A regional children's rehabilitation service needs a powered upper-body assistive suit for children with spinal muscular atrophy. These children can't hold their trunk upright for long, or lift their arms against gravity. The suit helps both, and it holds the head in a posture that the therapist sets. It must follow the child's own joints and never force them. The child wears it over a shirt, indoors, standing or on a stool.

One carer puts it on and takes it off without tools, and can cut motor power at once. If power fails, a limp child must stay within the trunk's range, the carer must be able to move every powered joint by hand, and the suit must be able to right the child afterwards. The service's technicians repair the suits themselves.

The service's workshop has machine tools, printers, sewing and an electronics bench. Suppliers offer sheet work, castings, mouldings, textiles and standard drives.

| Need | Target or limit |
|---|---|
| Volume | 10 a year, each fitted to one child |
| Reference child | 23 kg, 12 kg of it above the hips |
| Arm, where held | 62 mm across above the elbow, 54 mm below |
| Shoulder to elbow | 168 mm |
| Arm weight, each side | 0.6 kg at the upper arm, 0.45 kg at the forearm |
| Shoulder | raised sideways to 70°; hand 40° forward |
| Elbow | 20° of powered lift from a chosen angle; free bending to 70° |
| Trunk | 14° to each side, 12° forward |
| Depth behind the back | 65 mm at most |
| Mass without supply | 1.8 kg at most |
| Motor supply | 12 V DC, 23 W |
| Duty | moving one minute in ten, half-hour sessions |

# The design

I start with the arm, straight and level. If I hold it 70 mm below the shoulder and 133 mm below the elbow, the shoulder needs (0.6 × 0.070 + 0.45 × 0.301) × 9.81 = 1.74 N m. The elbow needs 0.45 × 9.81 × 0.133 = 0.59 N m. The trunk is the hard case: 12 kg is 118 N, and every 10 mm that it leans out of line costs 1.2 N m.

The usual frame has rigid arm links with a motor at each joint. A shoulder hinge 20 mm off the child's own centre would drag its cuff about 20 mm along the arm over a right angle, and the child grows. Cords pulled from a waist pack would keep mass off the shoulders, but their sheaths would cross a bending back, and their friction would change with every bend. I let the child's bones be the links. Small screw actuators span from piece to piece with a ball at each end. Their friction holds without power and still yields to a hand.

**A back that gets longer**

The backbone's pivots lie 60 mm in front of my spine. Leaning 8.5° at the lower back stretches the suit's back by 60 × sin 8.5° = 8.9 mm, and 6° at the upper back adds 6.3 mm. A rigid plate can't bend, and a springy strip can't stretch. So the spine is a chain of printed segments on a pelvic plate, at 31.5 mm pitch in the trunk, each with a 22 mm ball in the cup below. Two 6 mm elastic cords, at 30 N each, pull the chain together.

The trunk's balls must lift without leaving their cups. A steel check link in each of the seven trunk joints allows 2.6 mm, where a vertebra's cup is 3.7 mm deep. That gives 10.4 mm over the lower four joints and 7.8 mm over the upper three. Upright, the balls are seated and the chain stops the child from falling backward.

Two actuators work each level of the trunk. Their 50 mm stroke is too much: 25 mm each way on a lever of about 58 mm is about 25° of side bend at each level, and the brief asks for 14° in all. I glue a sleeve and two wedges into each tube, which leaves 20.5 mm of travel below and 11.5 mm above. The trunk then bends 10° + 6° sideways and 8.5° + 6° forward.

**Lifting an arm that has no hinge**

Two rods run from a saddle over each shoulder to the outside of the upper arm cuff. I estimate their levers at 11 mm with the arm hanging and 37 mm with it raised. At 79° the arm needs 1.71 N m. If one rod carried it alone, that would be 1.71 / 0.037 = 46 N. The 100:1 actuator lifts 42 N and the 210:1 lifts 80 N, so the shoulders get 210:1, and the elbows 100:1. The back gets 210:1 too, so that it can right a limp child. A 2.7 Ω sense resistor chops each motor at 0.5 / 2.7 = 0.185 A, about 86 N at a shoulder or on the back and 43 N at an elbow.

With the arms raised, the front rods pull the saddles outward. A wire-rope link ties each saddle to the upper back plate, and a sternum strap ties the two together in front.

At the elbow 50 mm of stroke gives only 25° to 40°. A 125 mm stroke would cover the whole bend, but such an actuator is about 177 mm long when closed, and at full bend the mounts are only about 130 mm apart. So the short actuator hangs on a carriage with 75 mm of travel on a flat aluminium rail. The carriage pulls against a stop that a thumb screw sets. It is free the other way, so the rod can lift but can't push the elbow past straight. At a 50 mm lever the lift takes 0.59 / 0.050 = 12 N of 42 N.

The neck needs no motor. Two printed struts telescope, and a screw clamps each one.

**Twenty-four ball mounts**

Every actuator and strut hangs between two mounts of one kind, at an elbow by way of the rail. An aluminium foot is drawn down by one M4 screw into a brass insert. A 12 mm ball sits on an acetal ring, and a turned acetal barrel keeps it in. Three set screws lock the barrel to the metal foot and can't reach the ball. The stud swings 39° before its neck meets the lip.

At a cuff, as at the back's strapped mounts, the ball stands 15.7 mm above the print, so 86 N tips the mount with 1.35 N m. Over the foot's 7 mm radius that pulls the insert with about 190 N. I want that tested in a print before a child wears it.

**Making ten, all different**

Each suit is scaled to one child, so no tool would be used twice. The plates, segments, cuffs, struts and case are ASA prints, most of them laid so that the main bending runs along the layers. Inserts next to the child sit in blind holes. Turning suits the mounts, which stay the same for every child: 240 a year. Check links, strap anchors and rails are cut by laser.

**Leads and stopping**

A five-core ribbon leaves each actuator, two cores for the motor and three for its potentiometer. The ribbons hang in spare loops and end in keyed connectors at the right flank. The elbow ribbons have a bight for the carriage's travel. One board in a case on the waist strap drives ten motors through five dual bridges. If a driven rod stalls, it is braked alone and the others go on holding. A mushroom button on a lead clips to the waist strap and cuts the motor rail.

**Putting it together**

Inserts and mounts go on at the bench. The segments are threaded and linked from the pelvis upward, and the cords are stretched and swaged. The saddles are linked on, and the suit is lowered onto the child. The arm cuffs swing on from the side, and the forearm cuffs drop on from the front. At this first fitting the actuators come last, with one M4 screw at each end, so a technician can change one without touching the spine. From then on the suit goes on and off whole.

**Check against the brief**

- *Fit:* met for the reference child. The cuffs are 62 and 54 mm inside, and the rods are set out for 168 mm from shoulder to elbow.
- *Arm weight:* to be tested. The actuators have the force, with 46 N of 80 N at a shoulder and 12 N of 42 N at an elbow, but the inserts in the prints have yet to prove their hold.
- *Shoulder:* the raise is met, at 79°. The forward reach is missed with the arm low. A hanging arm comes only 3° to 5° forward, because the rear rods are nearly out; 45° is there from about 40° of raise. The rear rods' mounts must move closer together; how far has to be worked out, as it takes from the raise. So has the front rod's clearance, as the elbow rail's mount swings up against it.
- *Elbow:* the lift is met, with 25° to 40°. Free bending is met only with the rod drawn in, to 78° on the worse side. With the rod fully out it is missed, as the carriage meets the top of its rail a little past 50°. A switch at the stop must make the rod draw in while the carriage is off it, since a higher mount for the rail would hit the front shoulder rod. The switch's place on the stop and its lead's way to the board have to be worked out, and whether the rod keeps pace with the child has to be tried.
- *Trunk:* met, 16° sideways and 14.5° forward.
- *Power failure:* to be tested. I estimate 19 N a rod in full forward lean, against 45 N of friction. The furthest side bend asks about 4.6 N m, and the friction of two rods holds 2 × 45 N × 58 mm = 5.2 N m. If it slips, the child sinks slowly onto the stops. Righting the child from there with 100:1 rods would leave almost nothing to spare, at 2 × 42 N × 58 mm = 4.9 N m. So the back has the shoulders' 210:1 rods and resistors, for 2 × 80 N × 58 mm = 9.3 N m, at half the speed. By hand, an elbow rod gives way at about 22 N, and a back or shoulder rod at about 45 N. So a raised arm may sink if one rod carries its 46 N alone; how the two share it has to be worked out. A carer who rights the child by hand from the furthest side bend works against weight and friction, 4.6 + 5.2 = 9.8 N m. That is about 49 N at the shoulders, 200 mm above the lower pivot. The upper bend asks more, as its pivot is 95 mm higher. The weight's share there is 4.6 - 118 × 0.095 × sin 10° = 2.7 N m, and with the friction 2.7 + 5.2 = 7.9 N m. Over the 105 mm that are left, the carer needs about 75 N.
- *Depth:* met, about 54 mm at the upper trunk rods' lower screws.
- *Mass:* met by estimate, 1.6 kg: 0.4 kg of actuators, 0.5 kg of prints about two-thirds filled, and 0.7 kg of all else.
- *Supply:* 10 × 0.185 = 1.85 A with all ten motors blocked is 22.2 W; to be measured.
- *Duty:* met, as one minute in ten is 10% and the actuators are rated for 20%.
- *Removal and stopping:* met, with nine buckles and the collar, no tool, and one button for the motors. Whether one carer can close them all on a limp child has to be tried.
- *Head:* missed. Each neck strut sets anywhere within 24 mm, but one screw on printed plastic has to hold it there. The screw must press a toothed pad into teeth on the slider, so that the head can't sink; the posture is then set in steps. The pitch of the teeth has to be worked out, and so has the pad's guide, as the strut's wall is only 1 mm thick under the insert.
- *Never forcing a joint:* to be tested. The trunk has hard stops and an elbow rod can't push the arm past straight, but at a shoulder only the rods' strokes and the 86 N cap protect the child. Stops in the tubes can't tell a raise from a pull backward. So the controller keeps each shoulder's two rods to pairs of lengths that suit the range measured on that child, and brakes both at the edge.
- *Volume:* met, with no moulds: 10 × 0.5 = 5 kg of prints and the 240 mounts a year.
- *Stool:* met, as the case, the lowest hard part on the trunk, ends about 263 - 115 = 148 mm above the seat.
- *Repair:* met for the rods, by their screws. A new spine segment means cutting the two cords and swaging ferrules onto new ones. In the trunk the old segment must also be cut away from its check pins, as they are pressed into blind holes. The technicians must first practise both.

Other weak spots are my own choices. The eyes sit 15 to 17 mm to the side of the balls, which bends every rod and loads its bush. That is up to 86 × 0.017 = 1.5 N m, to be checked against the maker's limit for side load. The spine's balls run dry, ASA on ASA. They need a wear test, and acetal liners in the cups if they bind or shed dust. PLA would soften in a hot car, at about 60 °C. The prints are of ASA, which softens near 100 °C but warps more in printing, and the inserts must be tested in that. The cuffs rely on straps and may creep along the arm; if they do so at the first fitting, they need a lining that grips the sleeve. No sensor touches the body, so the suit knows only its own rod lengths and, with the new switches, whether an elbow hangs on its rod.

The model below doesn't yet have the rear shoulder rods' closer mounts, the switches at the elbows' stops or the teeth in the neck struts, and all three hold up its release.

design.py (build123d, millimetres) builds the pieces and their assembly, and ends with product, the parts list, where each made piece names the folder of its shop programs. Its other words: bodies: what moves as one, the first standing still; joins: how the copies of a body hold; joints: a tree, each at 0 in the pose drawn; stops: copies that meet at the end of a range; loops: pins that close a linkage; couples: gears, screws, belts and cables; followers: pushed along until they touch; cables: drawn only; order: each copy with the way it comes from, and how far; show: about six seconds of the product at work; stands: false if it is held, hung or bolted down; mounted: what a wall, door or bench holds; slings: cloth or cord fast to two bodies; yearly: how many are made in a year; spec: the ratings, loads, sizes and flows of such a product; drives: what moves each axis; tools: tool points with their payload. Part 1 of 3:

FILE: design.py
"""Soft shoulder and trunk exoskeleton for a child, on a dummy. x: to the wearer's right, y: forward."""

from dataclasses import dataclass
from functools import cache
from itertools import accumulate
from math import cos, radians, sin, sqrt

from build123d import *


# Spine. A segment's origin is the middle of its own ball. Outlines are right halves seen from behind (x, z), plans from above (x, y).
SPINE_Y, SPINE_FOOT_Z = 8, 333
SPINE_BALL_R, SPINE_PLAY, SPINE_BACK, SPINE_FRONT, BUTTON_FROM, BUTTON_ROUND = 11, 0.2, -8, 8, -4, 1.5
BLEND_W, BLEND_H = 4, 1  # round the upper half of a button
VERTEBRA_PITCH, VERTEBRA_FOOT, VERTEBRA_TOP, WING_X = 31.5, -1, 24, 39.5
CHANNEL = [(18, -5.5), (21.5, SPINE_BACK)]
VERTEBRA_OUTLINE = [(22.5, VERTEBRA_FOOT), (WING_X, 5.5), (WING_X, 17.5), (27, VERTEBRA_TOP)]
VERTEBRA_PLAN = [*CHANNEL, (30, SPINE_BACK), (WING_X, 0), (WING_X, SPINE_FRONT)]
ANCHOR_OUTLINE = [(21.5, VERTEBRA_FOOT), (46, -2), (75, 15), (75, 26), (52, 26), (27, VERTEBRA_TOP)]
ANCHOR_PLAN = [*CHANNEL, (27, SPINE_BACK), (50, 1), (75, 14), (75, 21), (72, 21), (55, 15), (30, SPINE_FRONT)]
BACK_PITCH, BACK_TOP, BACK_X, BACK_LEAN = 59, 50, 55, 5
BACK_OUTLINE = [(21.5, VERTEBRA_FOOT), (53, 19), (BACK_X, 22), (BACK_X, 34), (48, 49), (36, 53), (21.5, BACK_TOP)]
BACK_PLAN = [*CHANNEL, (27, SPINE_BACK), (BACK_X, 1.5), (BACK_X, 13), (BACK_X - 3, 13), (30, SPINE_FRONT)]
NECK_PITCH, NECK_LEAN, NECK_CUP_D, NECK_CUP_TOP = 37, 22, 14, 28
SCOOP_L, NECK_SCOOP_L = 6, 12  # behind a cup; the neck's scoop leans, and is longer so that it runs out through the back
NECK_PLATE_TOP, NECK_PLATE_FRONT, NECK_HOLLOW_R = 41, 14, 60
NECK_OUTLINE = [(23, 0), (33, 19), (42, 21), (42, 33), (29, NECK_PLATE_TOP)]
NECK_PLAN = [(30, SPINE_BACK), (42, 6), (38, 26)]
PELVIC_TOP, PELVIC_TIP, PELVIC_X = -6.5, -47, 53
PELVIC_OUTLINE = [(13, PELVIC_TIP), (28, -36), (44, -30), (PELVIC_X, -27), (PELVIC_X, -13), (45, -10), (27, PELVIC_TOP)]
PELVIC_PLAN = [(31, SPINE_BACK), (PELVIC_X, 4), (PELVIC_X, SPINE_FRONT)]
RECESS_R, RECESS_DEPTH = 21, 3.6
CORD_D, CORD_HOLE_D, CORD_X = 6, 6.6, 15.5
FERRULE_D, FERRULE_L, FERRULE_POCKET_D, FERRULE_SEATS = 10, 12, 10.6, (-28, 28)  # as swaged, in the pelvic and the neck plate
SKIN_CHAMFER, SKIN_ROUND = 0.8, 1.5  # on the edges that lie against the wearer
LINK_D, LINK_PLAY, LINK_L, LINK_GRIP, LINK_SWEEP, LINK_AT = 5, 0.2, 38, 12, 11, (BACK_X, 7.5, 26)
NIPPLE_D, NIPPLE_L = 6, 11  # swaged across each end of a shoulder link
NIPPLE_ZS = (NIPPLE_D / 2, LINK_L - NIPPLE_D / 2)
# A check link hangs on a pin in each ball of the trunk. Its slot runs on a pin under the cup, so that no ball can leave its cup or open a gap for a finger
CHECK_W, CHECK_T, CHECK_PLAY, CHECK_SLOT_AT, CHECK_SLOT_L = 7, 1.21, 0.3, 17, 2.3
CHECK_POCKET, CHECK_MOUTH = (CHECK_W + 2 * CHECK_PLAY, 1.8), [(8.4, 2.6, 4.2), (10, 5, -4)]  # width and depth; the mouth has two steps, each with its top
CHECK_PIN_D, CHECK_PIN_L, CHECK_PIN_SUNK, BRIDGE_STEP = 3, 10, 1, 0.4
CUP_RELIEF_FROM, CUP_RELIEF_R = 4.5, 12.7  # a cup opens toward the wearer, so that nothing closes next to the skin

# Ball mount. Heights are from the seat that it is screwed onto.
FOOT_D, FOOT_H = 14, 2.5
BOSS_TOP, BORE_PLAY, BOSS_GROOVE_D, BOSS_GROOVE_W = 9.6, 0.1, 9.4, 3.15  # the foot's boss stands in the barrel, and the set screws are tightened on its groove's floor
MOUNT_SCREW_D, MOUNT_SCREW_L, MOUNT_SCREW_SEAT, MOUNT_HOLE_D, HEAD_ROOM_D = 4, 10, 4, 4.2, 7.2  # ISO 4762 M4, under the ball
BARREL_D, BARREL_TOP, BARREL_ROUND, BARREL_CHAMFER, LEAD_IN = 21, 17.5, 3.5, 0.8, 0.4
LIP_D, FLARE_D, DISH_D, DISH_DEPTH = 11.2, 13, 16, 0.4
BALL_D, BALL_HEIGHT, BALL_PLAY, BALL_NECK_D, BALL_SHOULDER, BALL_THREAD_L = 12, 14.5, 0.1, 6, 12, 12
BALL_COLLAR_D, BALL_COLLAR_L, BALL_COLLAR_FLATS = 8, 4.5, 7  # a 7 mm spanner holds the ball while its screw is turned
SOCKET_R = BALL_D / 2
RING_TOP, RING_BORE = 11.8, 8.5  # the ball's lower seat, on the boss
RING_SCREW_D, RING_SCREW_L, RING_SCREW_Z, RING_SCREW_ANGLES = 3, 6, 6.8, (60, 180, 300)
INNER_HEADING, REAR_HEADING = 25, -70  # two barrels are so turned that a key reaches their set screws past the next one
INSERT_D, INSERT_L, INSERT_HOLE_DEPTH, PAD_D = 5, 6, 6.6, 16  # heat-set M4 inserts, drawn at their hole's size without the larger knurl
ANCHOR_T, ANCHOR_W, ANCHOR_ROUND, ANCHOR_BAR = 1.21, 16, 2, (9, 11.5)  # steel tab under a foot; a strap is sewn round its bar
PIVOT_D, PIVOT_PITCH, PIVOT_ENGAGED, EYE_D, EYE_BORE, REAR_EYE_W, ROD_EYE_W = 4, 0.7, 10, 9, 4.25, 10, 6

# Actuonix L12 actuator. Origin in the rear eye, the stroke along +z, the ball mount toward +y.
CLOSED_LENGTH, STROKE = 102, 50
HOUSING_FROM, HOUSING_STEP, HOUSING_TO, HOUSING_W, HOUSING_BULGE, HOUSING_SPLIT = 4.5, 33.5, 41.5, 15, 3, 5.5
HOUSING_SCREWS = [(x, z) for x in (-6.2, 9.2) for z in (6, 32)]
TUBE_W, TUBE_BORE, TUBE_FROM, TUBE_TO, TUBE_SCREW_AT = 12, 10.4, 32, 94, 90.5
ROD_D, ROD_BORE, ROD_FROM, ROD_TO, ROD_PLUG_L, BUSH_FROM, BUSH_LIP = 9, 6, 38, 97, 4, 89, 1.5
MOTOR_D, MOTOR_FLATS, MOTOR_FROM, GEARBOX_FROM, BEARING_FROM, BEARING_D = 12, 10, 6, 20, 29, 8
LEAD_SCREW_D, LEAD_SCREW_TO, LEAD, NUT_FROM, NUT_W = 4, 91, 4, 32.5, 9.6
LEAD_EXIT_X = 7.5

# Stroke stops in the four tubes of the back. The nut meets a sleeve on its way in and two wedges on its way out
SLEEVE_L, SLEEVE_BORE, SLEEVE_CLEAR, WEDGE_W, WEDGE_LAND, WEDGE_LS = 20, 5, 0.6, 2.8, 0.9, {"lower": 11, "upper": 20}

# Elbow rail: x runs down the rail from its screw, z outward from its underside. The actuator hangs on a carriage that is free toward the shoulder,
# so that it can only pull; it pulls against a stop that a thumb screw sets along the rail
RAIL_W, RAIL_T, RAIL_PLAY, RAIL_TRAVEL, RAIL_FOOT_W, RAIL_FOOT_L, RAIL_ROUND = 10, 4.76, 0.3, 75, 16, 5, 1.5
SPACER_D, SPACER_BORE, SPACER_L, RAIL_SCREW_L = 8, 4.3, 18, 30
CARRIAGE_W, CARRIAGE_WALL, CARRIAGE_ABOVE, CARRIAGE_BELOW, CARRIAGE_SCREW_L = 17, 3.5, 24, 8, 16
RAIL_STOP_L, THUMB_SCREW_L, KNOB_D, KNOB_H = 10, 8, 13, 5
RAIL_HEAD, RAIL_STANDOFF = SPACER_D / 2 + CARRIAGE_ABOVE, SPACER_L - REAR_EYE_W / 2  # from the screw to the rear eye at the top, and from the actuator's axis to the rail
RAIL_FOOT_AT, RAIL_STOP_TOP = RAIL_HEAD + RAIL_TRAVEL + CARRIAGE_BELOW + RAIL_STOP_L, RAIL_T + 2 * RAIL_PLAY + INSERT_L

# Neck strut
STRUT_STEPS, STRUT_TUBE_W, STRUT_LENGTH, STRUT_EYE_BORE = (35, 42, 56), 13, 72, 4.4
SLIDER_D, SLIDER_PLAY, SLIDER_FROM, STRUT_IN, STRUT_OUT = 9, 0.3, 18, 11, 13  # travel
STOP_SCREW_AT, STOP_SCREW_L, STOP_BOSS_D, STOP_BOSS_H, STOP_GROOVE = 36.5, 10, 10, 2.8, 1.2  # an M4 screw in front clamps the slider in a groove

# Shoulder plate: an arch that slopes down along the shoulder. Origin on its ridge.
SADDLE_AT, SADDLE_SLOPE = (94, 73, 606), 20
SADDLE_HALF_DEPTH, SADDLE_RISE, SADDLE_FLAP, SADDLE_T = 56, 52, 72, 10
SADDLE_OUTLINE = [(-25, 2), (23, 2), (28, -12), (25, -38), (18, -SADDLE_FLAP), (-3, -SADDLE_FLAP), (-4, -58), (-10, -42), (-25, -24)]
SADDLE_FRONT_FLAP = 55

# Cuffs, with z up the limb, and straps
CUFF_R, CUFF_T, CUFF_W, CUFF_FROM, CUFF_LOBE, CUFF_SCREW_Z = 31, 7, 19, -130, 5, -3
# A cuff cradles half the arm. Its front leg goes on as an arc about the rear tip, so that the mouth is as wide as the arm
CUFF_TIP, LEG_R, LEG_FROM, LEG_TO = Vector(CUFF_R, 0, 0).rotate(Axis.Z, CUFF_FROM), 2 * CUFF_R, CUFF_FROM + 180, 100
# The elbow's mount stands on a lug in front of the cuff, which gives its rail room above the actuator
BICEPS_ANGLE, BICEPS_PROUD, BICEPS_SWING, LUG_H, LUG_W, LUG_T = 80, 2.5, 8, 26, 17, 9
FOREARM_CUFF_R, FOREARM_CUFF_T, FOREARM_CUFF_W, FOREARM_CUFF_ENDS = 27, 6, 12, (-2, 182)
STRAP_W, STRAP_T, STRAP_PLAY = 10, 1, 0.6
LOOP_L, FOLD_L, SEWN_L, STRAP_SQUEEZE = 14, 6, 10, 0.4  # every end is doubled back and bar-tacked
WAIST_HEADINGS, CHEST_HEADING, UNDERARM_HEADINGS, SLING_HEADING = {1: -12, -1: 18}, -8, (-40, 42), 90  # the way that each strap leaves its mount
STRAP_SCREW_D, STRAP_SCREW_L, STRAP_HOLE_D, WASHER_D, WASHER_T = 3, 6, 3.2, 7, 0.5
STRAP_INSERT_D, STRAP_INSERT_L, STRAP_INSERT_DEPTH, STRAP_PAD_D, STRAP_PAD_H = 4, 4, 5, 9, 0.6  # heat-set M3 inserts in blind holes
BUCKLE_L, BUCKLE_W, BUCKLE_T, TAB_L, TAB_T, TAB_ROUND, TAB_LIFT = 18, 14, 4.5, 10, 2, 3, 15
WAIST_BUCKLE_Z, CHEST_BUCKLE_Z, UNDERARM_BUCKLE_AT = 332, 434, (521, 119)  # in front
STERNUM_SCREW_AT, STERNUM_HEADING, STERNUM_BUCKLE_AT, STERNUM_RISE = (-8, 161), 161, (0, 130, 576), 19  # the strap between the shoulder plates' fronts
COLLAR_ROWS = [(588, 68, 34, 148), (615, 62, 39, 142), (645, 52, 40, 138), (686, 42, 44, 131)]  # height, half width, back, front
COLLAR_TOP, COLLAR_SLOPE, COLLAR_LOOP_AT = 667, 14, (-60, 630)
STITCH_Z, STITCH_PITCH, STITCH_H, STITCH_COUNT, COLLAR_SEAM_X, SEAM_W, SEAM_DEPTH = 667, 5, 3, 13, 39, 0.8, 0.6

# Controller: x forward, y up, z outward from the hip
CASE_L, CASE_H, CASE_T, CASE_SPLIT, CASE_WALL, CASE_CHAMFER = 72, 74, 27, 13, 2, 6
CASE_AT, CASE_TILT, CASE_YAW = (96, 44, 300), 10, 8
CASE_RIB_W, CASE_RIB_H, CASE_RIB_ZS = 9, 2, (7, 20)
TAPPING_D, TAPPING_PILOT_D = 2.9, 2.4
WINDOW_Y, WINDOW_Z, WINDOW_W, USB_Y, USB_W, JACK_Y, JACK_D = 8, 14.5, 16, -9, 9, -24.5, 11
BOARD_L, BOARD_R, BOARD_T, BOARD_Z, BOARD_HOLE_D = 66, 5, 1.6, 8.4, 3.2
BOARD_TOP = BOARD_Z + BOARD_T
POSTS, POST_D, CASE_SCREW_L, CASE_SCREW_SEAT = [(-28, 28), (28, 28), (28, -28), (-12, -28)], 8.6, 16, 18.6
BELT_AT, BELT_BAR, BELT_RECESS = (10, 9), 10, 4.5
DRIVER_XS, SOCKET_YS = [9.2 * k for k in range(-2, 3)], (22.5, 29.9)
SOCKETS = [(x, y) for x in DRIVER_XS for y in SOCKET_YS]
SOCKET_L, SOCKET_W, SOCKET_H, PLUG_TOP = 8, 3.2, 4.2, 5.7  # Molex PicoBlade, five ways
LEAD_TIE_AT, LEAD_TIE_SPAN, LEAD_TIE_W, LEAD_TIE_T = (-28.5, 9), 12, 2.5, 1  # strain relief behind the window
LEAD_TIE_HOLES = [(LEAD_TIE_AT[0], LEAD_TIE_AT[1] + way * LEAD_TIE_SPAN / 2) for way in (-1, 1)]
SENSE_OHMS = {"back": 2.7, "shoulder": 2.7, "elbow": 2.7}  # a bridge chops its motor's current at 0.5 V over this resistor
STOP_AT, STOP_PADS = (-10, 19), [(3, -25), (7.6, -25)]  # the emergency stop's lead leaves the front face
GLAND_D, GLAND_PITCH, GLAND_THREAD_L, GLAND_FLATS, GLAND_L, GLAND_NUT_H, STOP_LEAD_D = 8, 1.25, 6, 11, 14, 3, 4  # M8 cable gland

# Emergency stop: a pendant for the carer's hand, which clips onto the waist strap. z is outward from the strap
PENDANT_AT, PENDANT_D, PENDANT_H, MUSHROOM_D, MUSHROOM_H, STEM_D, STEM_H = 150, 38, 32, 29, 8, 16, 6
CLIP_W, CLIP_L, CLIP_T = 12, 20, 1.5

# Leads
CORE_D, CORE_PITCH, PINK_LEAD_D = 1.15, 1.2, 1.6
CORE_COLOURS = ("#e8621c", "#7a2a62", "#b5141c", "#1a1414", "#e6b414")
CONNECTOR_AT, CONNECTOR_L, CONNECTOR_W, CONNECTOR_T, CONNECTOR_PITCH = (86, 15, 394), 26, 13, 2.6, 3.8  # the bundle as a stack
TIE_AT, TIE_R = (22, -12, 447), 4.6
BUNDLE_TIE_X, TIE_W, TIE_T = 8, 3.6, 1

# Rows of the trunk: height, half width, back, front, fullness
TORSO = [(115, 104, 38, 146, 2.7), (150, 112, 16, 164, 2.7), (200, 113, 8, 172, 2.7), (245, 111, 13, 170, 2.7), (288, 103, 18, 164, 2.7), (335, 96, 19, 160, 2.7),
         (380, 96, 18, 160, 2.7), (425, 101, 17.5, 164, 2.7), (475, 107, 17.5, 165, 2.7), (520, 116, 18, 151, 2.7), (555, 123, 22, 131, 2.7),
         (578, 121, 30, 124, 2.4), (592, 88, 36, 123, 2.1), (602, 58, 42, 127, 2), (610, 44, 46, 130, 2)]
WAISTBAND_Z, WAIST_SEAM_Z, CHEST_SEAM_Z, NEST_L = 288, 380, 475, 30  # seams of the jointed trunk
HEM_W, HEM_T, TROUSER_SEAM_W = 20, 1.2, 6
DUMMY_NECK_Y, DUMMY_NECK_R, DUMMY_TOP_Z = 88, 41, 698
SHOULDER_AT, SHOULDER_R, SHOULDER_HALF_DEPTH, ARM_OFFSET = (119, 82, 530), 48, 38, 15  # an arm turns about the middle of its round shoulder, and hangs outboard of it
UPPER_ARM_L, ELBOW_R, FOREARM_L = 168, 27.5, 205  # the elbows' hinges and the hands
LUMBAR_PIVOT, THORACIC_PIVOT = (0, 68, 385), (0, 68, 480)  # the wearer's backbone
STAND_D, STAND_T, LEG_X = 300, 4, 56


@dataclass(frozen=True)
class Arm:
    side: int
    abduction: float
    inward_turn: float
    flexion: float
    cuff_at: float
    cuff_turn: float
    cuff_tilt: float
    forearm_cuff_at: float
    forearm_cuff_turn: float
    rail_stop_at: float


ARMS = {"left": Arm(-1, 26.5, 50, 83, 65, -3, 2, 118, -20, 0), "right": Arm(1, 7, 0, 22, 70, -7, 7, 133, 0, RAIL_TRAVEL)}
SIDES = {name: arm.side for name, arm in ARMS.items()}
ON_BASE = (Align.CENTER, Align.CENTER, Align.MIN)
FROM_TOP = (Align.CENTER, Align.CENTER, Align.MAX)


def flipped(vector, side):
    x, y, z = vector
    return Vector(side * x, y, z)


def mirrored(plane, side):
    return Plane(flipped(plane.origin, side), flipped(plane.x_dir, side), flipped(plane.z_dir, side))


def pair(plane):
    return [mirrored(plane, side) for side in SIDES.values()]


def placed(place, plane):
    return Plane(place * plane.location)


def seat(at, swing, rise=0):
    """A seat that faces backward, swung outward and raised by these angles; its x lies level and points outward."""
    s, r = radians(swing), radians(rise)
    return Plane(at, (cos(s), sin(s), 0), (sin(s) * cos(r), -cos(s) * cos(r), sin(r)))


def round_seat(radius, angle, z=0, rise=0):
    """A seat on a cylinder about z."""
    a = radians(angle)
    return seat((radius * cos(a), radius * sin(a), z), angle + 90, rise)


def leg_seat(angle, z, swing=0, rise=0, proud=0):
    """A seat on the front leg of the right arm cuff."""
    return seat(CUFF_TIP + round_seat(LEG_R + CUFF_T + proud, angle, z).origin, angle + 90 + swing, rise)


def saddle_seat(along, angle, swing=0, flap=0, proud=0):
    """A seat on the right shoulder plate's arch: angle 0 behind, 180 in front, or so far down its flap."""
    a, s, outward = radians(angle), radians(swing), Vector(1, 0, 0)
    normal = Vector(0, -cos(a) / SADDLE_HALF_DEPTH, sin(a) / SADDLE_RISE).normalized()
    at = (along, -SADDLE_HALF_DEPTH * cos(a), SADDLE_RISE * (sin(a) - 1) - flap)
    return Plane(at, outward * cos(s) - normal * sin(s), normal * cos(s) + outward * sin(s)).offset(proud)


def strap_end(place, plane, side, heading):
    """A seat, with its x turned the way that the strap leaves it."""
    return placed(place, mirrored(Plane(plane.location * Rot(Z=heading)), side))


# Seats of the ball mounts and strap screws, on the right side of each piece
PELVIC_SEAT = seat((44, -1.2, -19), 30)
ANCHOR_INNER_SEAT, ANCHOR_OUTER_SEAT = seat((40, -3, 7), 12), seat((61, 6, 17.5), 25)
BACK_SEAT, NECK_SEAT = seat((39, -4, 43), 38, 18), seat((35, -2.5, 26), 48)
SADDLE_TRUNK_SEAT, SADDLE_REAR_SEAT = saddle_seat(10, 0, flap=1, proud=0.5), saddle_seat(2, 22, 10, proud=1)
SADDLE_FRONT_SEAT = saddle_seat(11, 166, 15, proud=3)
SADDLE_SCREW_SEATS = [saddle_seat(17, angle, proud=STRAP_PAD_H) for angle in (52, 122)]
STERNUM_SEAT = saddle_seat(*STERNUM_SCREW_AT, proud=STRAP_PAD_H)
CUFF_SEATS = [round_seat(CUFF_R + CUFF_T + 0.5, -28, 2), round_seat(CUFF_R + CUFF_T + 2.5, 21, 2, 8)]
BICEPS_SEAT = leg_seat(BICEPS_ANGLE, LUG_H, BICEPS_SWING, proud=BICEPS_PROUD)
CUFF_SCREW_SEATS = [round_seat(CUFF_R + CUFF_T + STRAP_PAD_H, CUFF_FROM + 9, CUFF_SCREW_Z), leg_seat(LEG_TO - 5, CUFF_SCREW_Z, proud=STRAP_PAD_H)]
FOREARM_SEAT = round_seat(FOREARM_CUFF_R + FOREARM_CUFF_T + 2.5, 90, 0, -16)
FOREARM_SCREW_SEATS = [round_seat(FOREARM_CUFF_R + FOREARM_CUFF_T + STRAP_PAD_H, end + inward) for end, inward in zip(FOREARM_CUFF_ENDS, (10, -10))]
RING_SCREW_SEATS = [round_seat(BOSS_GROOVE_D / 2, angle, RING_SCREW_Z) for angle in RING_SCREW_ANGLES]
CHECK_PIN_SEATS = [Plane((0, SPINE_FRONT - CHECK_PIN_SUNK, z), z_dir=(0, 1, 0)) for z in (-CHECK_SLOT_AT, 0)]
CARRIAGE_SEAT = Plane((0, 0, REAR_EYE_W / 2 - RAIL_STANDOFF), z_dir=(0, 0, -1))
RAIL_STOP_SEAT = Plane((CARRIAGE_BELOW + RAIL_STOP_L / 2, 0, RAIL_STOP_TOP))
STOP_SEAT = Plane((CASE_L / 2, *STOP_AT), (0, 1, 0), (1, 0, 0))
PENDANT_OUTLET = Plane((0, -PENDANT_D / 2 - GLAND_L + 2, PENDANT_H / 2), z_dir=(0, -1, 0))
STOP_BOSS_SEAT = Plane((0, HOUSING_W / 2 + STOP_BOSS_H, STOP_SCREW_AT), z_dir=(0, 1, 0))
STOP_SCREW_SEAT = Plane((0, ROD_EYE_W / 2 - STOP_GROOVE + STOP_SCREW_L, STOP_SCREW_AT), z_dir=(0, 1, 0))

# Where the pieces stand
PELVIS = Pos(0, SPINE_Y, SPINE_FOOT_Z)
LUMBAR = [PELVIS * Pos(Z=k * VERTEBRA_PITCH) for k in range(3)]
ANCHOR = LUMBAR[-1] * Pos(Z=VERTEBRA_PITCH)
THORACIC = [ANCHOR * Pos(Z=k * VERTEBRA_PITCH) for k in (1, 2)]
BACK = THORACIC[-1] * Pos(Z=VERTEBRA_PITCH) * Rot(X=-BACK_LEAN)
CHECKED = [*LUMBAR, ANCHOR, *THORACIC, BACK]
NECK_VERTEBRA = BACK * Pos(Z=BACK_PITCH) * Rot(X=BACK_LEAN - NECK_LEAN)
NECK = NECK_VERTEBRA * Pos(Z=NECK_PITCH) * Rot(X=NECK_LEAN)
LINK = {name: placed(BACK, mirrored(seat(LINK_AT, 90 + LINK_SWEEP), side)).offset(-LINK_GRIP) for name, side in SIDES.items()}
SADDLE = {name: Pos(flipped(SADDLE_AT, side)) * Rot(Y=side * SADDLE_SLOPE) for name, side in SIDES.items()}
UPPER_ARM = {name: Pos(flipped(SHOULDER_AT, arm.side)) * Rot(Y=-arm.side * arm.abduction) * Pos(X=arm.side * ARM_OFFSET) for name, arm in ARMS.items()}
CUFF = {name: UPPER_ARM[name] * Pos(Z=-arm.cuff_at) * Rot(Y=-arm.side * arm.cuff_tilt) * Rot(Z=arm.side * arm.cuff_turn) for name, arm in ARMS.items()}
ELBOW = {name: UPPER_ARM[name] * Pos(Z=-UPPER_ARM_L) * Rot(Z=arm.side * arm.inward_turn) for name, arm in ARMS.items()}
FOREARM = {name: ELBOW[name] * Rot(X=arm.flexion) for name, arm in ARMS.items()}
FOREARM_CUFF = {name: FOREARM[name] * Pos(Z=-arm.forearm_cuff_at) * Rot(Z=arm.side * arm.forearm_cuff_turn) for name, arm in ARMS.items()}
CASE = Pos(CASE_AT) * Rot(Z=-CASE_YAW) * Rot(Y=-CASE_TILT) * Plane.YZ.location


# Features that the printed pieces share. The add_ and cut_ functions work on the part that is being built.

def cut_insert_hole(d, depth):
    Cylinder(d / 2, depth, align=FROM_TOP, mode=Mode.SUBTRACT)
    Cone(d / 2, d / 2 + LEAD_IN, LEAD_IN, align=FROM_TOP, mode=Mode.SUBTRACT)


def add_mount_seats(seats, depth=5):
    """A flat pad for each ball mount, room for its barrel, and the hole for its insert."""
    with Locations(*seats):
        Cylinder(PAD_D / 2, depth, align=FROM_TOP)
        Cone(PAD_D / 2 + 1, BARREL_D / 2 + 5, 10, align=ON_BASE, mode=Mode.SUBTRACT)
        cut_insert_hole(INSERT_D, INSERT_HOLE_DEPTH)


def cut_strap_beds(ends):
    """Room for the loop of webbing under each strap anchor's bar."""
    with Locations(*ends), Locations(((FOOT_D + STRAP_T) / 2, 0, -STRAP_T - 0.2)):
        Box(LOOP_L, STRAP_W + STRAP_PLAY, 4 * STRAP_T, align=(Align.MIN, Align.CENTER, Align.MIN), mode=Mode.SUBTRACT)


def add_screw_seats(seats):
    """A pad for each screwed end of a strap. Its insert's hole is blind, so that no metal can reach the skin."""
    with Locations(*seats):
        Cylinder(STRAP_PAD_D / 2, 3 * STRAP_PAD_H, align=FROM_TOP)
        cut_insert_hole(STRAP_INSERT_D, STRAP_INSERT_DEPTH)


def cut_cord_holes(low, high, d=CORD_HOLE_D):
    with Locations(*[(side * CORD_X, 0, low) for side in SIDES.values()]):
        Cylinder(d / 2, high - low, align=ON_BASE, mode=Mode.SUBTRACT)


def cut_cup(z, flare=8, lean=0, scoop=SCOOP_L):
    """The seat of the next segment's ball, and the scoop behind it."""
    with Locations(Plane((0, 0, z), z_dir=(0, 1, 0))):
        Sphere(SPINE_BALL_R + SPINE_PLAY, mode=Mode.SUBTRACT)
    with Locations(Pos(Z=z) * Rot(X=90 + lean) * Pos(Z=2.5)):
        Cone(SPINE_BALL_R - 0.5, SPINE_BALL_R + flare, scoop, align=ON_BASE, mode=Mode.SUBTRACT)


def cut_pin_hole(place, width, depth):
    """A check pin's hole across a pocket of this width and depth. A step in the pocket's roof lets the printer bridge beside the hole first."""
    with Locations(place):
        Cylinder(CHECK_PIN_D / 2, CHECK_PIN_L, align=FROM_TOP, mode=Mode.SUBTRACT)
        Cone(CHECK_PIN_D / 2, CHECK_PIN_D / 2 + 2 * LEAD_IN, 2 * CHECK_PIN_SUNK, align=ON_BASE, mode=Mode.SUBTRACT)
    with Locations((0, 0, place.origin.Z)):
        Box(width, depth / 2 + BRIDGE_STEP, CHECK_PIN_D, align=(Align.CENTER, Align.MAX, Align.CENTER), mode=Mode.SUBTRACT)


def cut_check_pocket(z):
    """Under the cup at this height: the pocket that guides a check link, the hole for its pin, and the cup's relief."""
    with Locations((0, 0, z)):
        Box(*CHECK_POCKET, CHECK_SLOT_AT + CHECK_SLOT_L + CHECK_W / 2 + 2 * CHECK_PLAY, align=FROM_TOP, mode=Mode.SUBTRACT)
        cut_pin_hole(CHECK_PIN_SEATS[0], *CHECK_POCKET)
        with Locations(Plane((0, SPINE_FRONT, 0), z_dir=(0, 1, 0))):
            Cone(SPINE_BALL_R - 1, CUP_RELIEF_R, SPINE_FRONT - CUP_RELIEF_FROM, align=FROM_TOP, mode=Mode.SUBTRACT)


def cut_check_mouth():
    """In a segment's ball: the mouth in which its check link swings, and the hole for its pin."""
    for width, depth, top in CHECK_MOUTH:
        with Locations((0, 0, top)):
            Box(width, depth, top + SPINE_BALL_R, align=FROM_TOP, mode=Mode.SUBTRACT)
    cut_pin_hole(CHECK_PIN_SEATS[1], *CHECK_MOUTH[0][:2])


def cut_recess(z):
    """The round recess about the top and the bottom ball."""
    with Locations(Plane((0, SPINE_BACK + RECESS_DEPTH, z), z_dir=(0, -1, 0))):
        Cone(RECESS_R - RECESS_DEPTH, RECESS_R, RECESS_DEPTH, align=ON_BASE, mode=Mode.SUBTRACT)


def cut_link_slots(place, names, end):
    """A T-slot, open to the front, for a shoulder link and the nipple on one of its ends."""
    width, forward = LINK_D + LINK_PLAY, (Align.MIN, Align.CENTER, Align.CENTER)
    with Locations(*[placed(place.inverse(), LINK[name]) for name in names]):
        with Locations((0, 0, LINK_L / 2)):
            Cylinder(width / 2, LINK_L - NIPPLE_D, mode=Mode.SUBTRACT)
            Box(LINK_GRIP, width, LINK_L - NIPPLE_D, align=forward, mode=Mode.SUBTRACT)
        with Locations((0, 0, NIPPLE_ZS[end])):
            Cylinder((NIPPLE_D + LINK_PLAY) / 2, NIPPLE_L + LINK_PLAY, rotation=(90, 0, 0), mode=Mode.SUBTRACT)
            Box(LINK_GRIP, NIPPLE_L + LINK_PLAY, NIPPLE_D + LINK_PLAY, align=forward, mode=Mode.SUBTRACT)


def border(faces):
    """The edges round a patch of faces."""
    edges = [edge for face in faces for edge in face.edges()]
    return [edge for edge in edges if sum(edge.is_same(other) for other in edges) == 1]


@cache
def spine_ball():
    """The ball at a segment's foot: flat in front, and a round button behind."""
    flat_r, button_r = (sqrt(SPINE_BALL_R**2 - y**2) for y in (SPINE_FRONT, BUTTON_FROM))
    with BuildPart(mode=Mode.PRIVATE) as ball:
        with BuildSketch():
            with BuildLine():
                Polyline((flat_r, SPINE_FRONT), (0, SPINE_FRONT), (0, SPINE_BACK), (button_r, SPINE_BACK), (button_r, BUTTON_FROM))
                ThreePointArc((button_r, BUTTON_FROM), (SPINE_BALL_R, 0), (flat_r, SPINE_FRONT))
            make_face()
        revolve(axis=Axis.Y)
        fillet(ball.edges().filter_by(GeomType.CIRCLE).sort_by(Axis.Y)[0], BUTTON_ROUND)
    return ball.part


@cache
def button_blend():
    """The channel's floor sweeps up to the button."""
    floor, button_r = CHANNEL[0][1], sqrt(SPINE_BALL_R**2 - BUTTON_FROM**2)
    with BuildPart(mode=Mode.PRIVATE) as blend:
        with BuildSketch():
            with BuildLine():
                Polyline((button_r, floor - BLEND_H), (button_r - 1, floor), (button_r + BLEND_W, floor))
                TangentArc((button_r + BLEND_W, floor), (button_r, floor - BLEND_H), tangent=(-1, -0.1))
            make_face()
        revolve(axis=Axis((0, 0, 0), (0, -1, 0)), revolution_arc=180)
    return blend.part


def segment_blank(outline, plan):
    """What the outline and the plan have in common, with the edges of its front broken."""
    with BuildPart(mode=Mode.PRIVATE) as blank:
        for plane, half, mode in ((Plane.XZ, outline, Mode.ADD), (Plane.XY, plan, Mode.INTERSECT)):
            with BuildSketch(plane):
                Polygon(*half, *((-x, y) for x, y in reversed(half)), align=None)
            extrude(amount=BACK_PITCH, both=True, mode=mode)
        chamfer(border(blank.faces().filter_by(lambda face: face.normal_at().Y > 0.5)), SKIN_CHAMFER)
    return blank.part


# Spine

def make_vertebra():
    with BuildPart() as part:
        add([segment_blank(VERTEBRA_OUTLINE, VERTEBRA_PLAN), spine_ball(), button_blend()])
        cut_cup(VERTEBRA_PITCH)
        cut_check_pocket(VERTEBRA_PITCH)
        cut_check_mouth()
        cut_cord_holes(VERTEBRA_FOOT, VERTEBRA_TOP)
    return part.part


def make_neck_vertebra():
    with BuildPart() as part:
        add([segment_blank(VERTEBRA_OUTLINE, VERTEBRA_PLAN), spine_ball(), button_blend()])
        with BuildSketch(Plane.XY.offset(VERTEBRA_TOP)):  # raised cup
            Circle(NECK_CUP_D / 2 - 1.5)
            with Locations((0, SPINE_FRONT)):
                Rectangle(NECK_CUP_D, SPINE_FRONT + 2, align=(Align.CENTER, Align.MAX))
        extrude(amount=NECK_CUP_TOP - VERTEBRA_TOP)
        cut_cup(NECK_PITCH, flare=2.5, lean=NECK_LEAN, scoop=NECK_SCOOP_L)
        cut_cord_holes(VERTEBRA_FOOT, VERTEBRA_TOP)
    return part.part


def make_anchor_vertebra():
    with BuildPart() as part:
        add([segment_blank(ANCHOR_OUTLINE, ANCHOR_PLAN), spine_ball(), button_blend()])
        cut_cup(VERTEBRA_PITCH)
        cut_check_pocket(VERTEBRA_PITCH)
        cut_check_mouth()
        add_mount_seats(pair(ANCHOR_INNER_SEAT) + pair(ANCHOR_OUTER_SEAT))
        cut_strap_beds([strap_end(Pos(), ANCHOR_OUTER_SEAT, side, CHEST_HEADING) for side in SIDES.values()])
        cut_cord_holes(VERTEBRA_FOOT, VERTEBRA_TOP)
    return part.part


def make_back_plate():
    with BuildPart() as part:
        add([segment_blank(BACK_OUTLINE, BACK_PLAN), spine_ball(), button_blend()])
        cut_cup(BACK_PITCH)
        cut_check_mouth()
        add_mount_seats(pair(BACK_SEAT))
        cut_cord_holes(VERTEBRA_FOOT, BACK_TOP)
        cut_link_slots(BACK, SIDES, 0)
    return part.part


@cache
def make_neck_plate():
    with BuildPart(mode=Mode.PRIVATE) as part:
        add(segment_blank(NECK_OUTLINE, NECK_PLAN))
        chamfer(part.faces().sort_by(Axis.Y)[0].edges().sort_by(Axis.Z)[-1], 1.5)
        with Locations((0, NECK_PLATE_FRONT + NECK_HOLLOW_R, 0)):
            Cylinder(NECK_HOLLOW_R, NECK_PLATE_TOP, align=ON_BASE, mode=Mode.SUBTRACT)
        cut_recess(3)
        add(spine_ball())
        add_mount_seats(pair(NECK_SEAT))
        cut_cord_holes(0, NECK_PLATE_TOP)
        cut_cord_holes(FERRULE_SEATS[1], NECK_PLATE_TOP, FERRULE_POCKET_D)
    return part.part


def make_pelvic_plate():
    with BuildPart() as part:
        add(segment_blank(PELVIC_OUTLINE, PELVIC_PLAN))
        cut_recess(1)
        cut_cup(0, flare=1)
        cut_check_pocket(0)
        add_mount_seats(pair(PELVIC_SEAT), depth=4)
        cut_strap_beds([strap_end(Pos(), PELVIC_SEAT, side, heading) for side, heading in WAIST_HEADINGS.items()])
        cut_cord_holes(PELVIC_TIP, PELVIC_TOP)
        cut_cord_holes(PELVIC_TIP, FERRULE_SEATS[0], FERRULE_POCKET_D)
    return part.part


def make_check_link():
    """Origin in the hole, the slot toward -y."""
    length, hole = CHECK_SLOT_AT + CHECK_SLOT_L, CHECK_PIN_D + CHECK_PLAY
    with BuildPart() as part:
        with BuildSketch():
            with Locations((0, -length / 2)):
                SlotCenterToCenter(length, CHECK_W, rotation=90)
            Circle(hole / 2, mode=Mode.SUBTRACT)
            with Locations((0, CHECK_SLOT_L / 2 - length)):
                SlotCenterToCenter(CHECK_SLOT_L, hole, rotation=90, mode=Mode.SUBTRACT)
        extrude(amount=CHECK_T)
    return part.part


def make_check_pin():
    with BuildPart() as part:
        Cylinder(CHECK_PIN_D / 2, CHECK_PIN_L, align=FROM_TOP)
        chamfer(part.edges().sort_by(Axis.Z)[0], LEAD_IN)
    return part.part


def make_cord_ferrule():
    with BuildPart() as part:
        Cylinder(FERRULE_D / 2, FERRULE_L, align=ON_BASE)
        Cylinder(CORD_D / 2, FERRULE_L, align=ON_BASE, mode=Mode.SUBTRACT)
    return part.part


def make_shoulder_link():
    """Wire rope in a black sheath, with a nipple across each end."""
    with BuildPart() as part:
        with Locations((0, 0, LINK_L / 2)):
            Cylinder(LINK_D / 2, LINK_L - NIPPLE_D)
        with Locations(*[(0, 0, z) for z in NIPPLE_ZS]):
            Cylinder(NIPPLE_D / 2, NIPPLE_L, rotation=(90, 0, 0))
    return part.part


# Shoulder plates and cuffs

def underarm_ends(place):
    return [strap_end(place, plane, 1, heading) for plane, heading in zip((SADDLE_TRUNK_SEAT, SADDLE_FRONT_SEAT), UNDERARM_HEADINGS)]


def make_right_shoulder_plate():
    with BuildPart() as part:
        with BuildSketch(Plane.YZ):
            with Locations((0, -SADDLE_RISE)):
                Ellipse(SADDLE_HALF_DEPTH, SADDLE_RISE)
                Ellipse(SADDLE_HALF_DEPTH - SADDLE_T, SADDLE_RISE - SADDLE_T, mode=Mode.SUBTRACT)
                Rectangle(2 * SADDLE_HALF_DEPTH + 1, SADDLE_RISE + 1, align=(Align.CENTER, Align.MAX), mode=Mode.SUBTRACT)
            for way, flap in ((-1, SADDLE_FLAP), (1, SADDLE_FRONT_FLAP)):
                with Locations((way * (SADDLE_HALF_DEPTH - SADDLE_T / 2), -SADDLE_RISE)):
                    Rectangle(SADDLE_T, flap - SADDLE_RISE, align=(Align.CENTER, Align.MAX))
        extrude(amount=SADDLE_RISE, both=True)
        with BuildSketch(Plane.XZ):
            Polygon(*SADDLE_OUTLINE, align=None)
        extrude(amount=SADDLE_HALF_DEPTH + 1, both=True, mode=Mode.INTERSECT)
        underside = part.faces().filter_by(lambda face: face.normal_at().dot((Vector(0, 0, -SADDLE_RISE) - face.position_at(0.5, 0.5)).normalized()) > 0.8)
        fillet(border(underside), SKIN_ROUND)
        add_mount_seats([SADDLE_TRUNK_SEAT, SADDLE_REAR_SEAT, SADDLE_FRONT_SEAT], depth=7)
        cut_strap_beds(underarm_ends(Pos()))
        add_screw_seats([*SADDLE_SCREW_SEATS, STERNUM_SEAT])
        cut_link_slots(SADDLE["right"], ["right"], 1)
    return part.part


def make_left_shoulder_plate():
    return mirror(make_right_shoulder_plate(), Plane.YZ)


def cuff_band(radius, thickness, low, high, start, end):
    with BuildPart(mode=Mode.PRIVATE) as band:
        with BuildSketch(Plane.XZ.rotated((0, 0, start))) as section:
            with Locations((radius + thickness / 2, (low + high) / 2)):
                Rectangle(thickness, high - low)
            chamfer(section.vertices(), SKIN_CHAMFER)
        revolve(axis=Axis.Z, revolution_arc=end - start)
    return band.part


def make_right_arm_cuff():
    outer, top = CUFF_R + CUFF_T + 1, CUFF_W / 2 + CUFF_LOBE
    with BuildPart() as part:
        add(cuff_band(CUFF_R, CUFF_T, -CUFF_W / 2, top, CUFF_FROM, LEG_FROM))
        with Locations(CUFF_TIP):
            add(cuff_band(LEG_R, CUFF_T, -CUFF_W / 2, top, LEG_FROM, LEG_TO))
        with BuildSketch(Plane.XZ):  # the upper edge rises to a lobe at the shoulder mounts
            with BuildLine():
                Polyline((outer, top + 1), (-outer, top + 1), (-outer, CUFF_W / 2), (0, CUFF_W / 2))
                TangentArc((0, CUFF_W / 2), (outer, top + 1), tangent=(1, 0))
            make_face()
        extrude(amount=LEG_R, both=True, mode=Mode.SUBTRACT)
        with BuildSketch(BICEPS_SEAT):
            Circle(LUG_W / 2)
            Rectangle(LUG_W, LUG_H + CUFF_W / 2, align=(Align.CENTER, Align.MAX))
        extrude(amount=-LUG_T)
        add_mount_seats([*CUFF_SEATS, BICEPS_SEAT])
        cut_strap_beds([strap_end(Pos(), plane, 1, SLING_HEADING) for plane in CUFF_SEATS])
        add_screw_seats(CUFF_SCREW_SEATS)
    return part.part


def make_left_arm_cuff():
    return mirror(make_right_arm_cuff(), Plane.YZ)


def make_forearm_cuff():
    with BuildPart() as part:
        add(cuff_band(FOREARM_CUFF_R, FOREARM_CUFF_T, -FOREARM_CUFF_W / 2, FOREARM_CUFF_W / 2, *FOREARM_CUFF_ENDS))
        add_mount_seats([FOREARM_SEAT], depth=6)
        add_screw_seats(FOREARM_SCREW_SEATS)
    return part.part


# Ball mount: a foot under one screw, a ring and the ball on it, and over all a barrel that three set screws lock to the foot

def make_mount_foot():
    with BuildPart() as part:
        Cylinder((BALL_D - BORE_PLAY) / 2, BOSS_TOP, align=ON_BASE)
        chamfer(part.edges().sort_by(Axis.Z)[-1], LEAD_IN)
        Cylinder(FOOT_D / 2, FOOT_H, align=ON_BASE)
        with BuildSketch(Plane.XZ):
            with Locations((BOSS_GROOVE_D / 2, RING_SCREW_Z)):
                Rectangle(SOCKET_R, BOSS_GROOVE_W, align=(Align.MIN, Align.CENTER))
        revolve(axis=Axis.Z, mode=Mode.SUBTRACT)
        with Locations((0, 0, BOSS_TOP)):
            CounterBoreHole(MOUNT_HOLE_D / 2, HEAD_ROOM_D / 2, BOSS_TOP - MOUNT_SCREW_SEAT)
    return part.part


def make_strap_anchor():
    with BuildPart() as part:
        with BuildSketch() as outline:
            Circle(ANCHOR_W / 2)
            Rectangle(ANCHOR_BAR[1], ANCHOR_W, align=(Align.MIN, Align.CENTER))
            fillet(outline.vertices().group_by(Axis.X)[-1], ANCHOR_ROUND)
            with Locations(((FOOT_D / 2 + ANCHOR_BAR[0]) / 2, 0)):
                SlotCenterToCenter(STRAP_W, ANCHOR_BAR[0] - FOOT_D / 2, rotation=90, mode=Mode.SUBTRACT)
            Circle(MOUNT_HOLE_D / 2, mode=Mode.SUBTRACT)
        extrude(amount=ANCHOR_T)
    return part.part


LIP = (LIP_D / 2, BALL_HEIGHT + sqrt(SOCKET_R**2 - (LIP_D / 2) ** 2))


def make_mount_barrel():
    dish = BARREL_TOP - DISH_DEPTH
    with BuildPart() as part:
        with Locations((0, 0, FOOT_H)):
            Cylinder(BARREL_D / 2, BARREL_TOP - FOOT_H, align=ON_BASE)
        fillet(part.edges().sort_by(Axis.Z)[0], BARREL_ROUND)
        chamfer(part.edges().sort_by(Axis.Z)[-1], BARREL_CHAMFER)
        with BuildSketch(Plane.XZ):
            with BuildLine():
                Polyline(LIP, (FLARE_D / 2, dish), (DISH_D / 2 - DISH_DEPTH, dish), (DISH_D / 2, BARREL_TOP), (0, BARREL_TOP),
                         (0, FOOT_H), (SOCKET_R + LEAD_IN, FOOT_H), (SOCKET_R, FOOT_H + LEAD_IN), (SOCKET_R, BALL_HEIGHT))
                TangentArc((SOCKET_R, BALL_HEIGHT), LIP, tangent=(0, 1))
            make_face()
        revolve(axis=Axis.Z, mode=Mode.SUBTRACT)
        with Locations(*RING_SCREW_SEATS):
            Cylinder(RING_SCREW_D / 2, BARREL_D / 2, align=ON_BASE, mode=Mode.SUBTRACT)
    return part.part


def make_mount_ring():
    with BuildPart() as part:
        with BuildSketch(Plane.XY.offset(BOSS_TOP)):
            Circle((BALL_D - BORE_PLAY) / 2)
            Circle(RING_BORE / 2, mode=Mode.SUBTRACT)
        extrude(amount=RING_TOP - BOSS_TOP)
        with Locations((0, 0, BALL_HEIGHT)):
            Sphere(SOCKET_R, mode=Mode.SUBTRACT)
    return part.part


def make_ball_stud():
    with BuildPart() as part:
        Sphere((BALL_D - BALL_PLAY) / 2)
        Cylinder(BALL_NECK_D / 2, BALL_SHOULDER, align=ON_BASE)
        with BuildSketch(Plane.XY.offset(BALL_SHOULDER)):
            Circle(BALL_COLLAR_D / 2)
            Rectangle(BALL_COLLAR_D, BALL_COLLAR_FLATS, mode=Mode.INTERSECT)
        extrude(amount=-BALL_COLLAR_L)
        Cylinder((PIVOT_D - PIVOT_PITCH) / 2, 2 * BALL_SHOULDER, mode=Mode.SUBTRACT)
        with Locations((0, 0, BALL_SHOULDER)):
            Cylinder(PIVOT_D / 2, BALL_THREAD_L, align=FROM_TOP, mode=Mode.SUBTRACT)
    return part.part


# Neck strut

def add_block(width, low, high, bulge=0, mode=Mode.ADD):
    with Locations((bulge / 2, 0, low)):
        Box(width + bulge, width, high - low, align=ON_BASE, mode=mode)


def add_rear_eye():
    with Locations(Plane.XZ):
        Cylinder(EYE_D / 2, REAR_EYE_W)
    Box(EYE_D, REAR_EYE_W, HOUSING_FROM + 1, align=ON_BASE)


def cut_eye(z, bore):
    with Locations(Plane.XZ.shift_origin((0, 0, z))):
        Cylinder(bore / 2, 2 * HOUSING_W, mode=Mode.SUBTRACT)

def make_strut_sleeve():
    with BuildPart() as part:
        add_block(HOUSING_W, HOUSING_FROM, STRUT_STEPS[0], HOUSING_BULGE)
        add_block(HOUSING_W, STRUT_STEPS[0], STRUT_STEPS[1])
        add_block(STRUT_TUBE_W, STRUT_STEPS[1], STRUT_STEPS[2])
        add_rear_eye()
        with Locations(STOP_BOSS_SEAT):
            Cylinder(STOP_BOSS_D / 2, STOP_BOSS_H, align=FROM_TOP)
        cut_eye(0, STRUT_EYE_BORE)
        with BuildSketch(Plane.XY.offset(SLIDER_FROM - STRUT_IN - 1)):  # the bore's flats back the slider against the screw
            Circle(SLIDER_D / 2 + SLIDER_PLAY)
            Rectangle(HOUSING_W, ROD_EYE_W + 2 * SLIDER_PLAY, mode=Mode.INTERSECT)
        extrude(amount=STRUT_LENGTH, mode=Mode.SUBTRACT)
        chamfer(part.faces().sort_by(Axis.Z)[-1].inner_wires()[0].edges(), LEAD_IN)
        with Locations(STOP_BOSS_SEAT):
            cut_insert_hole(INSERT_D, INSERT_L)
            Cylinder(MOUNT_HOLE_D / 2, STOP_BOSS_H + HOUSING_W / 2, align=FROM_TOP, mode=Mode.SUBTRACT)
    return part.part


def make_strut_slider():
    with BuildPart() as part:
        with Locations((0, 0, SLIDER_FROM)):
            Cylinder(SLIDER_D / 2, STRUT_LENGTH + EYE_D / 2 - SLIDER_FROM, align=ON_BASE)
        chamfer(part.edges().filter_by(GeomType.CIRCLE), 0.6)
        Box(SLIDER_D + 1, ROD_EYE_W, 2 * STRUT_LENGTH, align=ON_BASE, mode=Mode.INTERSECT)
        cut_eye(STRUT_LENGTH, STRUT_EYE_BORE)
        with BuildSketch(Plane.XZ.offset(-ROD_EYE_W / 2)):  # the stop screw bears on this groove's floor, and its ends are the stops
            with Locations((0, STOP_SCREW_AT + (STRUT_IN - STRUT_OUT) / 2)):
                SlotOverall(STRUT_IN + STRUT_OUT + MOUNT_SCREW_D + SLIDER_PLAY, MOUNT_SCREW_D + 2 * SLIDER_PLAY, rotation=90)
        extrude(amount=STOP_GROOVE, mode=Mode.SUBTRACT)
    return part.part


# The parts of the bought actuator

def actuator_shell(keep):
    with BuildPart(mode=Mode.PRIVATE) as part:
        add_block(HOUSING_W, HOUSING_FROM, HOUSING_STEP, HOUSING_BULGE)
        add_block(HOUSING_W, HOUSING_STEP, HOUSING_TO)
        add_rear_eye()
        cut_eye(0, EYE_BORE)
        add_block(MOTOR_D, MOTOR_FROM, BEARING_FROM, HOUSING_BULGE - 1, Mode.SUBTRACT)
        with Locations((0, 0, BEARING_FROM)):
            Cylinder(BEARING_D / 2, TUBE_FROM - BEARING_FROM, align=ON_BASE, mode=Mode.SUBTRACT)
        add_block(TUBE_W, TUBE_FROM, HOUSING_TO, mode=Mode.SUBTRACT)
        with Locations((LEAD_EXIT_X, 0, HOUSING_FROM)):  # the ribbon's way out
            Box(CORE_D + 0.4, len(CORE_COLOURS) * CORE_PITCH + 0.4, MOTOR_FROM, align=ON_BASE, mode=Mode.SUBTRACT)
        split(bisect_by=Plane.XZ.offset(HOUSING_SPLIT), keep=keep)
    return part.part


def make_actuator_housing():
    return actuator_shell(Keep.BOTTOM)


def make_actuator_cover():
    return actuator_shell(Keep.TOP)


def make_actuator_screw():
    with BuildPart() as part:
        Cylinder(1, 0.5, align=ON_BASE)
        chamfer(part.edges().sort_by(Axis.Z)[-1], 0.3)
    return part.part


def make_actuator_motor():
    with BuildPart() as part:
        with BuildSketch(Plane.XY.offset(MOTOR_FROM)):
            Circle(MOTOR_D / 2)
            Rectangle(MOTOR_FLATS, MOTOR_D, mode=Mode.INTERSECT)
        extrude(amount=GEARBOX_FROM - MOTOR_FROM)
    return part.part


def make_actuator_gearbox():
    """Three brass plates on two pillars, with the spur stages between them."""
    plate = 0.8
    with BuildPart() as part:
        with Locations(*[(0, 0, z) for z in (GEARBOX_FROM, GEARBOX_FROM + 4.5, BEARING_FROM - plate)]):
            Box(MOTOR_FLATS, MOTOR_D, plate, align=ON_BASE)
        with Locations(*[(way * 3.5, way * 4.5, GEARBOX_FROM) for way in (-1, 1)]):
            Cylinder(1, BEARING_FROM - GEARBOX_FROM, align=ON_BASE)
        for x, y, z, radius in ((-1.8, 2.8, 0.8, 2.8), (1.8, -2.8, 2.7, 2.8), (0, 0, 5.3, 3.6)):
            with Locations((x, y, GEARBOX_FROM + z)):
                Cylinder(radius, 1.8, align=ON_BASE)
    return part.part


def make_actuator_bearing():
    with BuildPart() as part:
        with BuildSketch(Plane.XY.offset(BEARING_FROM)):
            Circle(BEARING_D / 2)
            Circle(LEAD_SCREW_D / 2 + 0.03, mode=Mode.SUBTRACT)
        extrude(amount=TUBE_FROM - BEARING_FROM)
    return part.part


def make_actuator_lead_screw():
    with BuildPart() as part:
        with Locations((0, 0, LEAD_SCREW_TO)):
            Cylinder(LEAD_SCREW_D / 2, LEAD_SCREW_TO - BEARING_FROM - 0.1, align=FROM_TOP)
    return part.part


def make_actuator_board():
    with BuildPart() as part:
        with Locations((MOTOR_FLATS / 2 + 0.9, 0, MOTOR_FROM)):
            Box(0.8, MOTOR_D, BEARING_FROM - MOTOR_FROM, align=ON_BASE)
    return part.part


def make_actuator_tube():
    with BuildPart() as part:
        add_block(TUBE_W, TUBE_FROM, TUBE_TO)
        fillet(part.edges().filter_by(Axis.Z), 0.6)
        add_block(TUBE_BORE, TUBE_FROM, TUBE_TO, mode=Mode.SUBTRACT)
        with Locations(Plane.XZ.shift_origin((0, 0, TUBE_SCREW_AT))):
            Cylinder(1.5, TUBE_W, align=ON_BASE, mode=Mode.SUBTRACT)
    return part.part


def make_actuator_track():
    """The potentiometer strip on the tube's wall."""
    with BuildPart() as part:
        with Locations((TUBE_BORE / 2, 0, TUBE_FROM)):
            Box(0.2, 6, BUSH_FROM - TUBE_FROM, align=(Align.MAX, Align.CENTER, Align.MIN))
    return part.part


def make_actuator_bush():
    with BuildPart() as part:
        add_block(TUBE_BORE, BUSH_FROM, TUBE_TO)
        add_block(TUBE_W + 0.6, TUBE_TO, TUBE_TO + BUSH_LIP)
        with Locations(Plane.XZ.shift_origin((0, 0, TUBE_SCREW_AT))):
            Cylinder(1.45, TUBE_W / 2 + 0.2, align=ON_BASE)
        Cylinder(ROD_D / 2 + 0.05, CLOSED_LENGTH, align=ON_BASE, mode=Mode.SUBTRACT)
    return part.part


def make_actuator_nut():
    with BuildPart() as part:
        add_block(NUT_W, NUT_FROM, ROD_FROM)
        with Locations((0, 0, ROD_FROM)):
            Cylinder(ROD_BORE / 2, ROD_PLUG_L, align=ON_BASE)
        Cylinder(LEAD_SCREW_D / 2 + 0.05, CLOSED_LENGTH, align=ON_BASE, mode=Mode.SUBTRACT)
    return part.part


def make_actuator_wiper():
    with BuildPart() as part:
        with Locations((NUT_W / 2, 0, NUT_FROM + 0.5)):
            Box(0.18, 4, 4, align=(Align.MIN, Align.CENTER, Align.MIN))
    return part.part


def make_actuator_rod():
    with BuildPart() as part:
        with BuildSketch(Plane.XY.offset(ROD_FROM)):
            Circle(ROD_D / 2)
            Circle(ROD_BORE / 2, mode=Mode.SUBTRACT)
        extrude(amount=ROD_TO - ROD_FROM)
    return part.part


def make_actuator_eye():
    """The rod's end; origin in the eye."""
    neck = CLOSED_LENGTH - ROD_TO
    with BuildPart() as part:
        Sphere(EYE_D / 2 + 0.2)
        Cylinder(ROD_D / 2, neck, align=FROM_TOP)
        Box(2 * EYE_D, ROD_EYE_W, 2 * EYE_D, mode=Mode.INTERSECT)
        with Locations((0, 0, -neck)):
            Cylinder(ROD_BORE / 2, ROD_PLUG_L, align=FROM_TOP)
        cut_eye(0, EYE_BORE)
    return part.part


# Stroke stops, in the actuator's frame

def make_stroke_sleeve():
    """It lies on the tube's wall that has no potentiometer track."""
    with BuildPart() as part:
        with BuildSketch(Plane.XY.offset(TUBE_FROM)):
            with Locations((-TUBE_BORE / 2, 0)):
                Rectangle(TUBE_BORE - SLEEVE_CLEAR, TUBE_BORE - SLEEVE_CLEAR, align=(Align.MIN, Align.CENTER))
            Circle(SLEEVE_BORE / 2, mode=Mode.SUBTRACT)
        extrude(amount=SLEEVE_L)
    return part.part


def stroke_wedge(level):
    """It fills a corner of the tube beside the rod; origin in that corner, at the bush."""
    with BuildPart() as part:
        with BuildSketch():
            Polygon((0, 0), (WEDGE_W, 0), (WEDGE_W, WEDGE_LAND), (WEDGE_LAND, WEDGE_W), (0, WEDGE_W), align=None)
        extrude(amount=-WEDGE_LS[level])
    return part.part


def make_lower_stroke_wedge():
    return stroke_wedge("lower")


def make_upper_stroke_wedge():
    return stroke_wedge("upper")


# Elbow rail. The carriage and the stop have their origin on the rail's underside, over the actuator's rear eye.

def make_elbow_rail():
    with BuildPart() as part:
        with BuildSketch() as outline:
            Rectangle(RAIL_FOOT_AT, RAIL_W, align=(Align.MIN, Align.CENTER))
            with Locations((RAIL_FOOT_AT, 0)):
                Rectangle(RAIL_FOOT_L, RAIL_FOOT_W, align=(Align.MIN, Align.CENTER))
            fillet(outline.vertices().group_by(Axis.X)[-1], RAIL_ROUND)
            Circle(RAIL_W / 2)
            Circle(SPACER_BORE / 2, mode=Mode.SUBTRACT)
        extrude(amount=RAIL_T)
    return part.part


def add_rail_block(start, end, low, high, lift=0):
    """A block on the rail, with the slot that the rail runs in."""
    with BuildSketch(Plane.YZ.offset(start), mode=Mode.PRIVATE) as section:
        with Locations((0, (low + high) / 2)):
            RectangleRounded(CARRIAGE_W, high - low, RAIL_ROUND)
        with Locations((0, RAIL_T / 2 + lift)):
            Rectangle(RAIL_W + 2 * RAIL_PLAY, RAIL_T + 2 * RAIL_PLAY, mode=Mode.SUBTRACT)
    extrude(section.sketch, amount=end - start)


def make_rail_carriage():
    low = CARRIAGE_SEAT.origin.Z
    with BuildPart() as part:
        add_rail_block(-CARRIAGE_ABOVE, CARRIAGE_BELOW, low, RAIL_T + CARRIAGE_WALL)
        chamfer(part.faces().sort_by(Axis.X)[-1].inner_wires()[0].edges(), LEAD_IN)
        with Locations((HOUSING_FROM - RAIL_PLAY, 0, low)):  # room for the actuator's housing
            Box(CARRIAGE_BELOW, CARRIAGE_W, (HOUSING_W - REAR_EYE_W) / 2 + RAIL_PLAY, align=(Align.MIN, Align.CENTER, Align.MIN), mode=Mode.SUBTRACT)
        with Locations(CARRIAGE_SEAT):
            cut_insert_hole(INSERT_D, INSERT_HOLE_DEPTH)
    return part.part
